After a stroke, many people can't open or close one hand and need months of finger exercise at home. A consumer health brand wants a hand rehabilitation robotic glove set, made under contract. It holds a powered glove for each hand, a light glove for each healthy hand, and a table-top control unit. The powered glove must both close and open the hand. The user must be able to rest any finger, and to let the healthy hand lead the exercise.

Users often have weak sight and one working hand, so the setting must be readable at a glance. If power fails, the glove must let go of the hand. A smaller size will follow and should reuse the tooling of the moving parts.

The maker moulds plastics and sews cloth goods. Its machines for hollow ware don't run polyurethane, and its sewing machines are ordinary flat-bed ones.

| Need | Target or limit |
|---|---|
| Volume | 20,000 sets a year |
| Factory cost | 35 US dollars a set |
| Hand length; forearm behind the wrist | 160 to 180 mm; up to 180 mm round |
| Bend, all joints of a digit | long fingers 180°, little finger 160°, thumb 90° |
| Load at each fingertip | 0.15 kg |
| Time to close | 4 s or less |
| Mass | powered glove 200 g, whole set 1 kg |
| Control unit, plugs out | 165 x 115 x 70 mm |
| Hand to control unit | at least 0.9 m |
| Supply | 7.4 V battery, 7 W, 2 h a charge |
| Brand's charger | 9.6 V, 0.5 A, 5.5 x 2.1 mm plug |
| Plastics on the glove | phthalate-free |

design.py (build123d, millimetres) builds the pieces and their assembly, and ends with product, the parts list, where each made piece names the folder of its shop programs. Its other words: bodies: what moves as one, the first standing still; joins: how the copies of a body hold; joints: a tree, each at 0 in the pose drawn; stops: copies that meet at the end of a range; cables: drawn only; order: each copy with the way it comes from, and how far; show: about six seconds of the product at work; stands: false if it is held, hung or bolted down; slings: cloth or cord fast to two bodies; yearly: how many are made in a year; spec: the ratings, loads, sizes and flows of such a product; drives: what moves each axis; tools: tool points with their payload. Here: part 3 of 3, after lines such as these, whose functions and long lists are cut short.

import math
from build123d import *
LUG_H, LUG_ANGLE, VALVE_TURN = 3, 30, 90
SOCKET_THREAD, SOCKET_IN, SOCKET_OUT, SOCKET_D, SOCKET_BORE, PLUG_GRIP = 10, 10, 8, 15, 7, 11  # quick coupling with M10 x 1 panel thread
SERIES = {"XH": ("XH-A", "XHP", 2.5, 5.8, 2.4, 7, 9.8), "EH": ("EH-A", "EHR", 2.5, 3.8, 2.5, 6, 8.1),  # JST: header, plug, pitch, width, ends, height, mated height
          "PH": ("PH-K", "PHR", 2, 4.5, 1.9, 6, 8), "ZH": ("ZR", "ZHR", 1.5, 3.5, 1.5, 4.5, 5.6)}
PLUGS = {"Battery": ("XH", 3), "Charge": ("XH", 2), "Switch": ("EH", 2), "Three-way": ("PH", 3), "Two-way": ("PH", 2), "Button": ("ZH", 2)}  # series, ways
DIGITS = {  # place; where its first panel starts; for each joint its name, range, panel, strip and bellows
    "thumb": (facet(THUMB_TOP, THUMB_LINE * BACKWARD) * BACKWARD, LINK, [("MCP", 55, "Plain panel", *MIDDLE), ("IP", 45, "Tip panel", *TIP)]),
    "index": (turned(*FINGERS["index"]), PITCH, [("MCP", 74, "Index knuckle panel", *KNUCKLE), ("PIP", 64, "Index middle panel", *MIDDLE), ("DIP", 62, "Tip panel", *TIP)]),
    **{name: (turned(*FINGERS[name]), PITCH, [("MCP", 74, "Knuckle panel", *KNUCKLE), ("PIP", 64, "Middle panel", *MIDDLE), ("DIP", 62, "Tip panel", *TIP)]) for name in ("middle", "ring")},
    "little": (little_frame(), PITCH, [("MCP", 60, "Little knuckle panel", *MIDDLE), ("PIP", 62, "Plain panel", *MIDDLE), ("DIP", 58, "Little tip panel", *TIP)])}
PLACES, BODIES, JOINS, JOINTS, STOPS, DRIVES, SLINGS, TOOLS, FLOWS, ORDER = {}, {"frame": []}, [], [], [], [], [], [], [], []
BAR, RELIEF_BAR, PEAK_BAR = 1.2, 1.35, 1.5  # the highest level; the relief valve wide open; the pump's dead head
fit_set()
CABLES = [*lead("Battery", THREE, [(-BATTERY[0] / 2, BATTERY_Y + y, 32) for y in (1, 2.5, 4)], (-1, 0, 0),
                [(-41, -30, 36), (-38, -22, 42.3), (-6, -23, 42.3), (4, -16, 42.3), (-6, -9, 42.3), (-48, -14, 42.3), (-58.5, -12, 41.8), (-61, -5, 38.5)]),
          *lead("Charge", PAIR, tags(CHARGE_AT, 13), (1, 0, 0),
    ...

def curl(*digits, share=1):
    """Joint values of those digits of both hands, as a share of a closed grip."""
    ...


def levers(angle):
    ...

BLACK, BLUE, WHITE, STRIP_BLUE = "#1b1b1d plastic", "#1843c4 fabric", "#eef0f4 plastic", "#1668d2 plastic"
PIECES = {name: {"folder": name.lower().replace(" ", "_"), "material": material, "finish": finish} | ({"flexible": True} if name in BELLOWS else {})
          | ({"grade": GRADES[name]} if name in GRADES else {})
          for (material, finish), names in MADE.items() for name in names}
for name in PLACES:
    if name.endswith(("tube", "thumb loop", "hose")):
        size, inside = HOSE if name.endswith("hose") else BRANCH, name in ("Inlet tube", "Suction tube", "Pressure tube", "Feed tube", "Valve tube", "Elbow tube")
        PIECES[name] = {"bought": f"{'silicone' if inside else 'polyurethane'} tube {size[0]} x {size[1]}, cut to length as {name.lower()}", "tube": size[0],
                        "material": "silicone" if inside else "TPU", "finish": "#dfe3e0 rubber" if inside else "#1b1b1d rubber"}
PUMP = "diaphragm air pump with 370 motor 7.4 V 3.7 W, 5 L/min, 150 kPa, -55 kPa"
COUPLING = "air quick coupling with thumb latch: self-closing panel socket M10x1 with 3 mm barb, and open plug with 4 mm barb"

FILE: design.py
PIECES |= {
    **{f"{hand} forearm": {"bought": f"{hand.lower()} display forearm", "prop": True, "material": "foam", "finish": "#e2b48c plastic", "grams": 15} for hand in ("Right", "Left")},
    "Pump head": {"bought": PUMP, "material": "acetal (POM)", "finish": WHITE, "grams": 28},
    "Pump motor": {"bought": PUMP, "material": "steel DC01", "finish": "zinc steel", "grams": 58},
    "Solenoid valve": {"bought": "three-way air solenoid valve 7.4 V 1.4 W", "material": "steel DC01", "finish": "zinc steel", "grams": 17},
    "Air socket": {"bought": COUPLING, "material": "acetal (POM)", "finish": WHITE, "grams": 3, "threads": [{"male": True, "d": SOCKET_THREAD, "pitch": 1, "from": [0, 0, 0], "to": [SOCKET_IN, 0, 0]}]},
    "Hose plug": {"bought": COUPLING, "material": "acetal (POM)", "finish": WHITE, "grams": 1.5},
    "Relief valve": {"bought": "air relief valve with 3 mm barb, opens at 125 kPa, passes 5 L/min at 135 kPa", "material": "acetal (POM)", "finish": WHITE, "grams": 2},
    "Pressure sensor": {"bought": "air pressure sensor module -100 to 200 kPa, 3.3 V 2 mA, analogue output, with 3 mm barb and lead", "material": "PA6", "finish": BLACK, "grams": 1.5},
    "Power switch": {"bought": "SWITCH rocker"}, "Socket nut": {"bought": "ISO4035 M10x1"},
    "Battery": {"bought": "Li-ion battery pack 2S1P 18650 7.4 V 2200 mAh with protection board and thermistor", "material": "PVC", "finish": "#2f7fd0 plastic", "grams": 95},
    **{f"{kind} header": {"bought": f"JST B{ways}B-{SERIES[series][0]} connector", "material": "PA6", "finish": WHITE, "grams": 0.2} for kind, (series, ways) in PLUGS.items()},
    **{f"{kind} plug": {"bought": f"JST {SERIES[series][1]}-{ways} keyed plug", "material": "PA6", "finish": WHITE, "grams": 0.2} for kind, (series, ways) in PLUGS.items()},
    "Charge socket": {"bought": "JACK 5.5x2.1"}, "Charge nut": {"bought": "ISO4035 M8x1"}, "Mirror nut": {"bought": "ISO4035 M6x0.5"},
    "Mirror socket": {"bought": "3.5 mm mono panel jack socket", "material": "brass C360", "finish": "nickel", "grams": 3, "threads": [{"male": True, "d": 6, "pitch": 0.5, "from": [0, 0, 0], "to": [0, 0, -6]}]},
    "Mirror plug": {"bought": "3.5 mm mono jack plug, moulded on its lead", "material": "PVC", "finish": BLACK, "grams": 3},
    "Palm button": {"bought": "flat palm push-button switch with lead", "material": "ABS", "finish": WHITE, "grams": 8},
    "Small screw": {"bought": "TAPPING 2.2x6.5"}, "Case screw": {"bought": "TAPPING 2.9x9.5"}, "Foot": {"bought": "FOOT 8x2"}}


def copies(piece):
    shape = globals()["make_" + piece.lower().replace(" ", "_").replace("-", "_")]()
    return [place * shape for place in PLACES[piece]]


if __name__ == "__main__":
    assembly = Compound(children=[
        *copies("Body shell"),  # Body shell
        *copies("Charge socket"),  # Charge socket
        *copies("Charge nut"),  # Charge nut
        *copies("Mirror socket"),  # Mirror socket
        *copies("Mirror nut"),  # Mirror nut
        *copies("Air socket"),  # Air socket
        *copies("Solenoid valve"),  # Solenoid valve
        *copies("Valve tube"),  # Valve tube
        *copies("Pump head"),  # Pump head
        *copies("Pump motor"),  # Pump motor
        *copies("Pump foam"),  # Pump foam
        *copies("Suction tube"),  # Suction tube
        *copies("Pressure tube"),  # Pressure tube
        *copies("Feed tube"),  # Feed tube
        *copies("Inlet tube"),  # Inlet tube
        *copies("Elbow tube"),  # Elbow tube
        *copies("Elbow"),  # Elbow
        *copies("Socket nut"),  # Socket nut
        *copies("Relief valve"),  # Relief valve
        *copies("Pressure sensor"),  # Pressure sensor
        *copies("Power switch"),  # Power switch
        *copies("Head pad"),  # Head pad
        *copies("Pump clamp"),  # Pump clamp
        *copies("Case screw"),  # Case screw
        *copies("Battery tape"),  # Battery tape
        *copies("Battery"),  # Battery
        *copies("Battery pad"),  # Battery pad
        *copies("Front rim"),  # Front rim
        *copies("Control board"),  # Control board
        *copies("Touch spring"),  # Touch spring
        *copies("Three-way header"),  # Three-way header
        *copies("Three-way plug"),  # Three-way plug
        *copies("Two-way header"),  # Two-way header
        *copies("Two-way plug"),  # Two-way plug
        *copies("Battery header"),  # Battery header
        *copies("Battery plug"),  # Battery plug
        *copies("Charge header"),  # Charge header
        *copies("Charge plug"),  # Charge plug
        *copies("Switch header"),  # Switch header
        *copies("Switch plug"),  # Switch plug
        *copies("Button header"),  # Button header
        *copies("Button plug"),  # Button plug
        *copies("Lens"),  # Lens
        *copies("Lens tape"),  # Lens tape
        *copies("Diffuser"),  # Diffuser
        *copies("Light mask"),  # Light mask
        *copies("Small screw"),  # Small screw
        *copies("Foot"),  # Foot
        *copies("Right wrap"),  # Right wrap
        *copies("Right backing"),  # Right backing
        *copies("Cuff"),  # Cuff
        *copies("Cuff hook"),  # Cuff hook
        *copies("Hook patch"),  # Hook patch
        *copies("Palm strap"),  # Palm strap
        *copies("Strap pad"),  # Strap pad
        *copies("Web guard"),  # Web guard
        *copies("Long root strip"),  # Long root strip
        *copies("Root block"),  # Root block
        *copies("Root fitting"),  # Root fitting
        *copies("Root bellows"),  # Root bellows
        *copies("Long bellows"),  # Long bellows
        *copies("Knuckle strip"),  # Knuckle strip
        *copies("Plain panel"),  # Plain panel
        *copies("Link strip"),  # Link strip
        *copies("Clip"),  # Clip
        *copies("Finger loop"),  # Finger loop
        *copies("Tip bellows"),  # Tip bellows
        *copies("Tip panel"),  # Tip panel
        *copies("Tip strip"),  # Tip strip
        *copies("Tip cap"),  # Tip cap
        *copies("Finger stall"),  # Finger stall
        *copies("Index knuckle panel"),  # Index knuckle panel
        *copies("Short bellows"),  # Short bellows
        *copies("Index middle panel"),  # Index middle panel
        *copies("Knuckle panel"),  # Knuckle panel
        *copies("Middle panel"),  # Middle panel
        *copies("Short root strip"),  # Short root strip
        *copies("Little knuckle panel"),  # Little knuckle panel
        *copies("Little tip panel"),  # Little tip panel
        *copies("Little stall"),  # Little stall
        *copies("Valve body"),  # Valve body
        *copies("Valve plug"),  # Valve plug
        *copies("Valve retainer"),  # Valve retainer
        *copies("Manifold base"),  # Manifold base
        *copies("Distributor"),  # Distributor
        *copies("Distributor lid"),  # Distributor lid
        *copies("Link tube"),  # Link tube
        *copies("Manifold cover"),  # Manifold cover
        *copies("Label"),  # Label
        *copies("Right thumb loop"),  # Right thumb loop
        *copies("Right thumb tube"),  # Right thumb tube
        *copies("Index tube"),  # Index tube
        *copies("Middle tube"),  # Middle tube
        *copies("Ring tube"),  # Ring tube
        *copies("Right little tube"),  # Right little tube
        *copies("Right forearm"),  # Right forearm
        *copies("Left wrap"),  # Left wrap
        *copies("Left backing"),  # Left backing
        *copies("Left thumb loop"),  # Left thumb loop
        *copies("Left thumb tube"),  # Left thumb tube
        *copies("Left little tube"),  # Left little tube
        *copies("Left forearm"),  # Left forearm
        *copies("Right mirror palm"),  # Right mirror palm
        *copies("Mirror thumb"),  # Mirror thumb
        *copies("Mirror pocket"),  # Mirror pocket
        *copies("Mirror back"),  # Mirror back
        *copies("Mirror gusset"),  # Mirror gusset
        *copies("Mirror binding"),  # Mirror binding
        *copies("Left mirror palm"),  # Left mirror palm
        *copies("Hose plug"),  # Hose plug
        *copies("Tee"),  # Tee
        *copies("Right hose"),  # Right hose
        *copies("Left hose"),  # Left hose
        *copies("Palm button"),  # Palm button
        *copies("Mirror plug"),  # Mirror plug
    ])

product = {
    "name": "Pneumatic hand rehabilitation glove, two-hand set with pump unit",
    "yearly": 20000,
    "pieces": PIECES, "bodies": BODIES, "joins": JOINS, "joints": JOINTS, "stops": STOPS, "drives": DRIVES, "slings": SLINGS, "tools": TOOLS,
    # Rails: the battery gives 7.4 V, 1 A running and 2 A peak, through a 2 A fuse and the rocker switch, which cuts pump and valves whatever the controller does;
    # from that rail or the adapter a regulator makes 3.3 V, 50 mA for controller, keys, sensor and digit. The charge socket takes 9.6 V, 0.5 A for the two-cell charger,
    # through a 1 A fuse, a switch that opens above 10.6 V and a diode. Pump motor (0.5 A, 1.5 A stalled, behind a PTC that trips at 1.2 A), suction valve and pressure
    # valve (0.19 A each) have a MOSFET, a flyback diode and a two-wire lead each, and are pulsed down to a mean of 7.4 V. The palm button reaches an input through the mirror socket. The power key stops the pump.
    # The pressure sensor reaches an analogue input by a three-wire lead; each stroke ends at the pressure of the chosen level, 40 to 120 kPa, and the relief valve backs this up.
    # Switched on or off, the charger lights a red lamp in the digit's lowest bar while it charges (blinking on a timer fault) and a green one in the top bar when full; both stay
    # dark on a hot pack or a wrong adapter. The controller reads the battery ahead of the rocker switch, sees the adapter, and keeps the pump off while that is plugged in
    # Both valves on: room air is pumped into the gloves, and the hands close. Both off: the pump empties the gloves. Without power, air under pressure leaves them through it, but its one-way valves let none back in after suction.
    "cables": CABLES,
    "order": ORDER,
    "show": [{"light": True, "seconds": 0.3}, {"move": curl(*DIGITS), "seconds": 1.6}, {"move": curl(*DIGITS, share=0), "seconds": 1.3}, {"move": levers(VALVE_TURN), "seconds": 0.5},
             {"move": curl("thumb", "index"), "seconds": 1.2}, {"move": curl("thumb", "index", share=0), "seconds": 1}, {"move": levers(0), "seconds": 0.4}],
    "spec": {"grams": 816, "volts": 7.4, "watts": 7, "run_hours": 2, "flows": FLOWS,
             "loads": [{"in": name, "bar": PEAK_BAR} for name in ("Long bellows-1", "Distributor-1", "Tee-1")] + [{"joint": "right thumb valve", "newton_metres": 0.3}]},
    "stands": False}
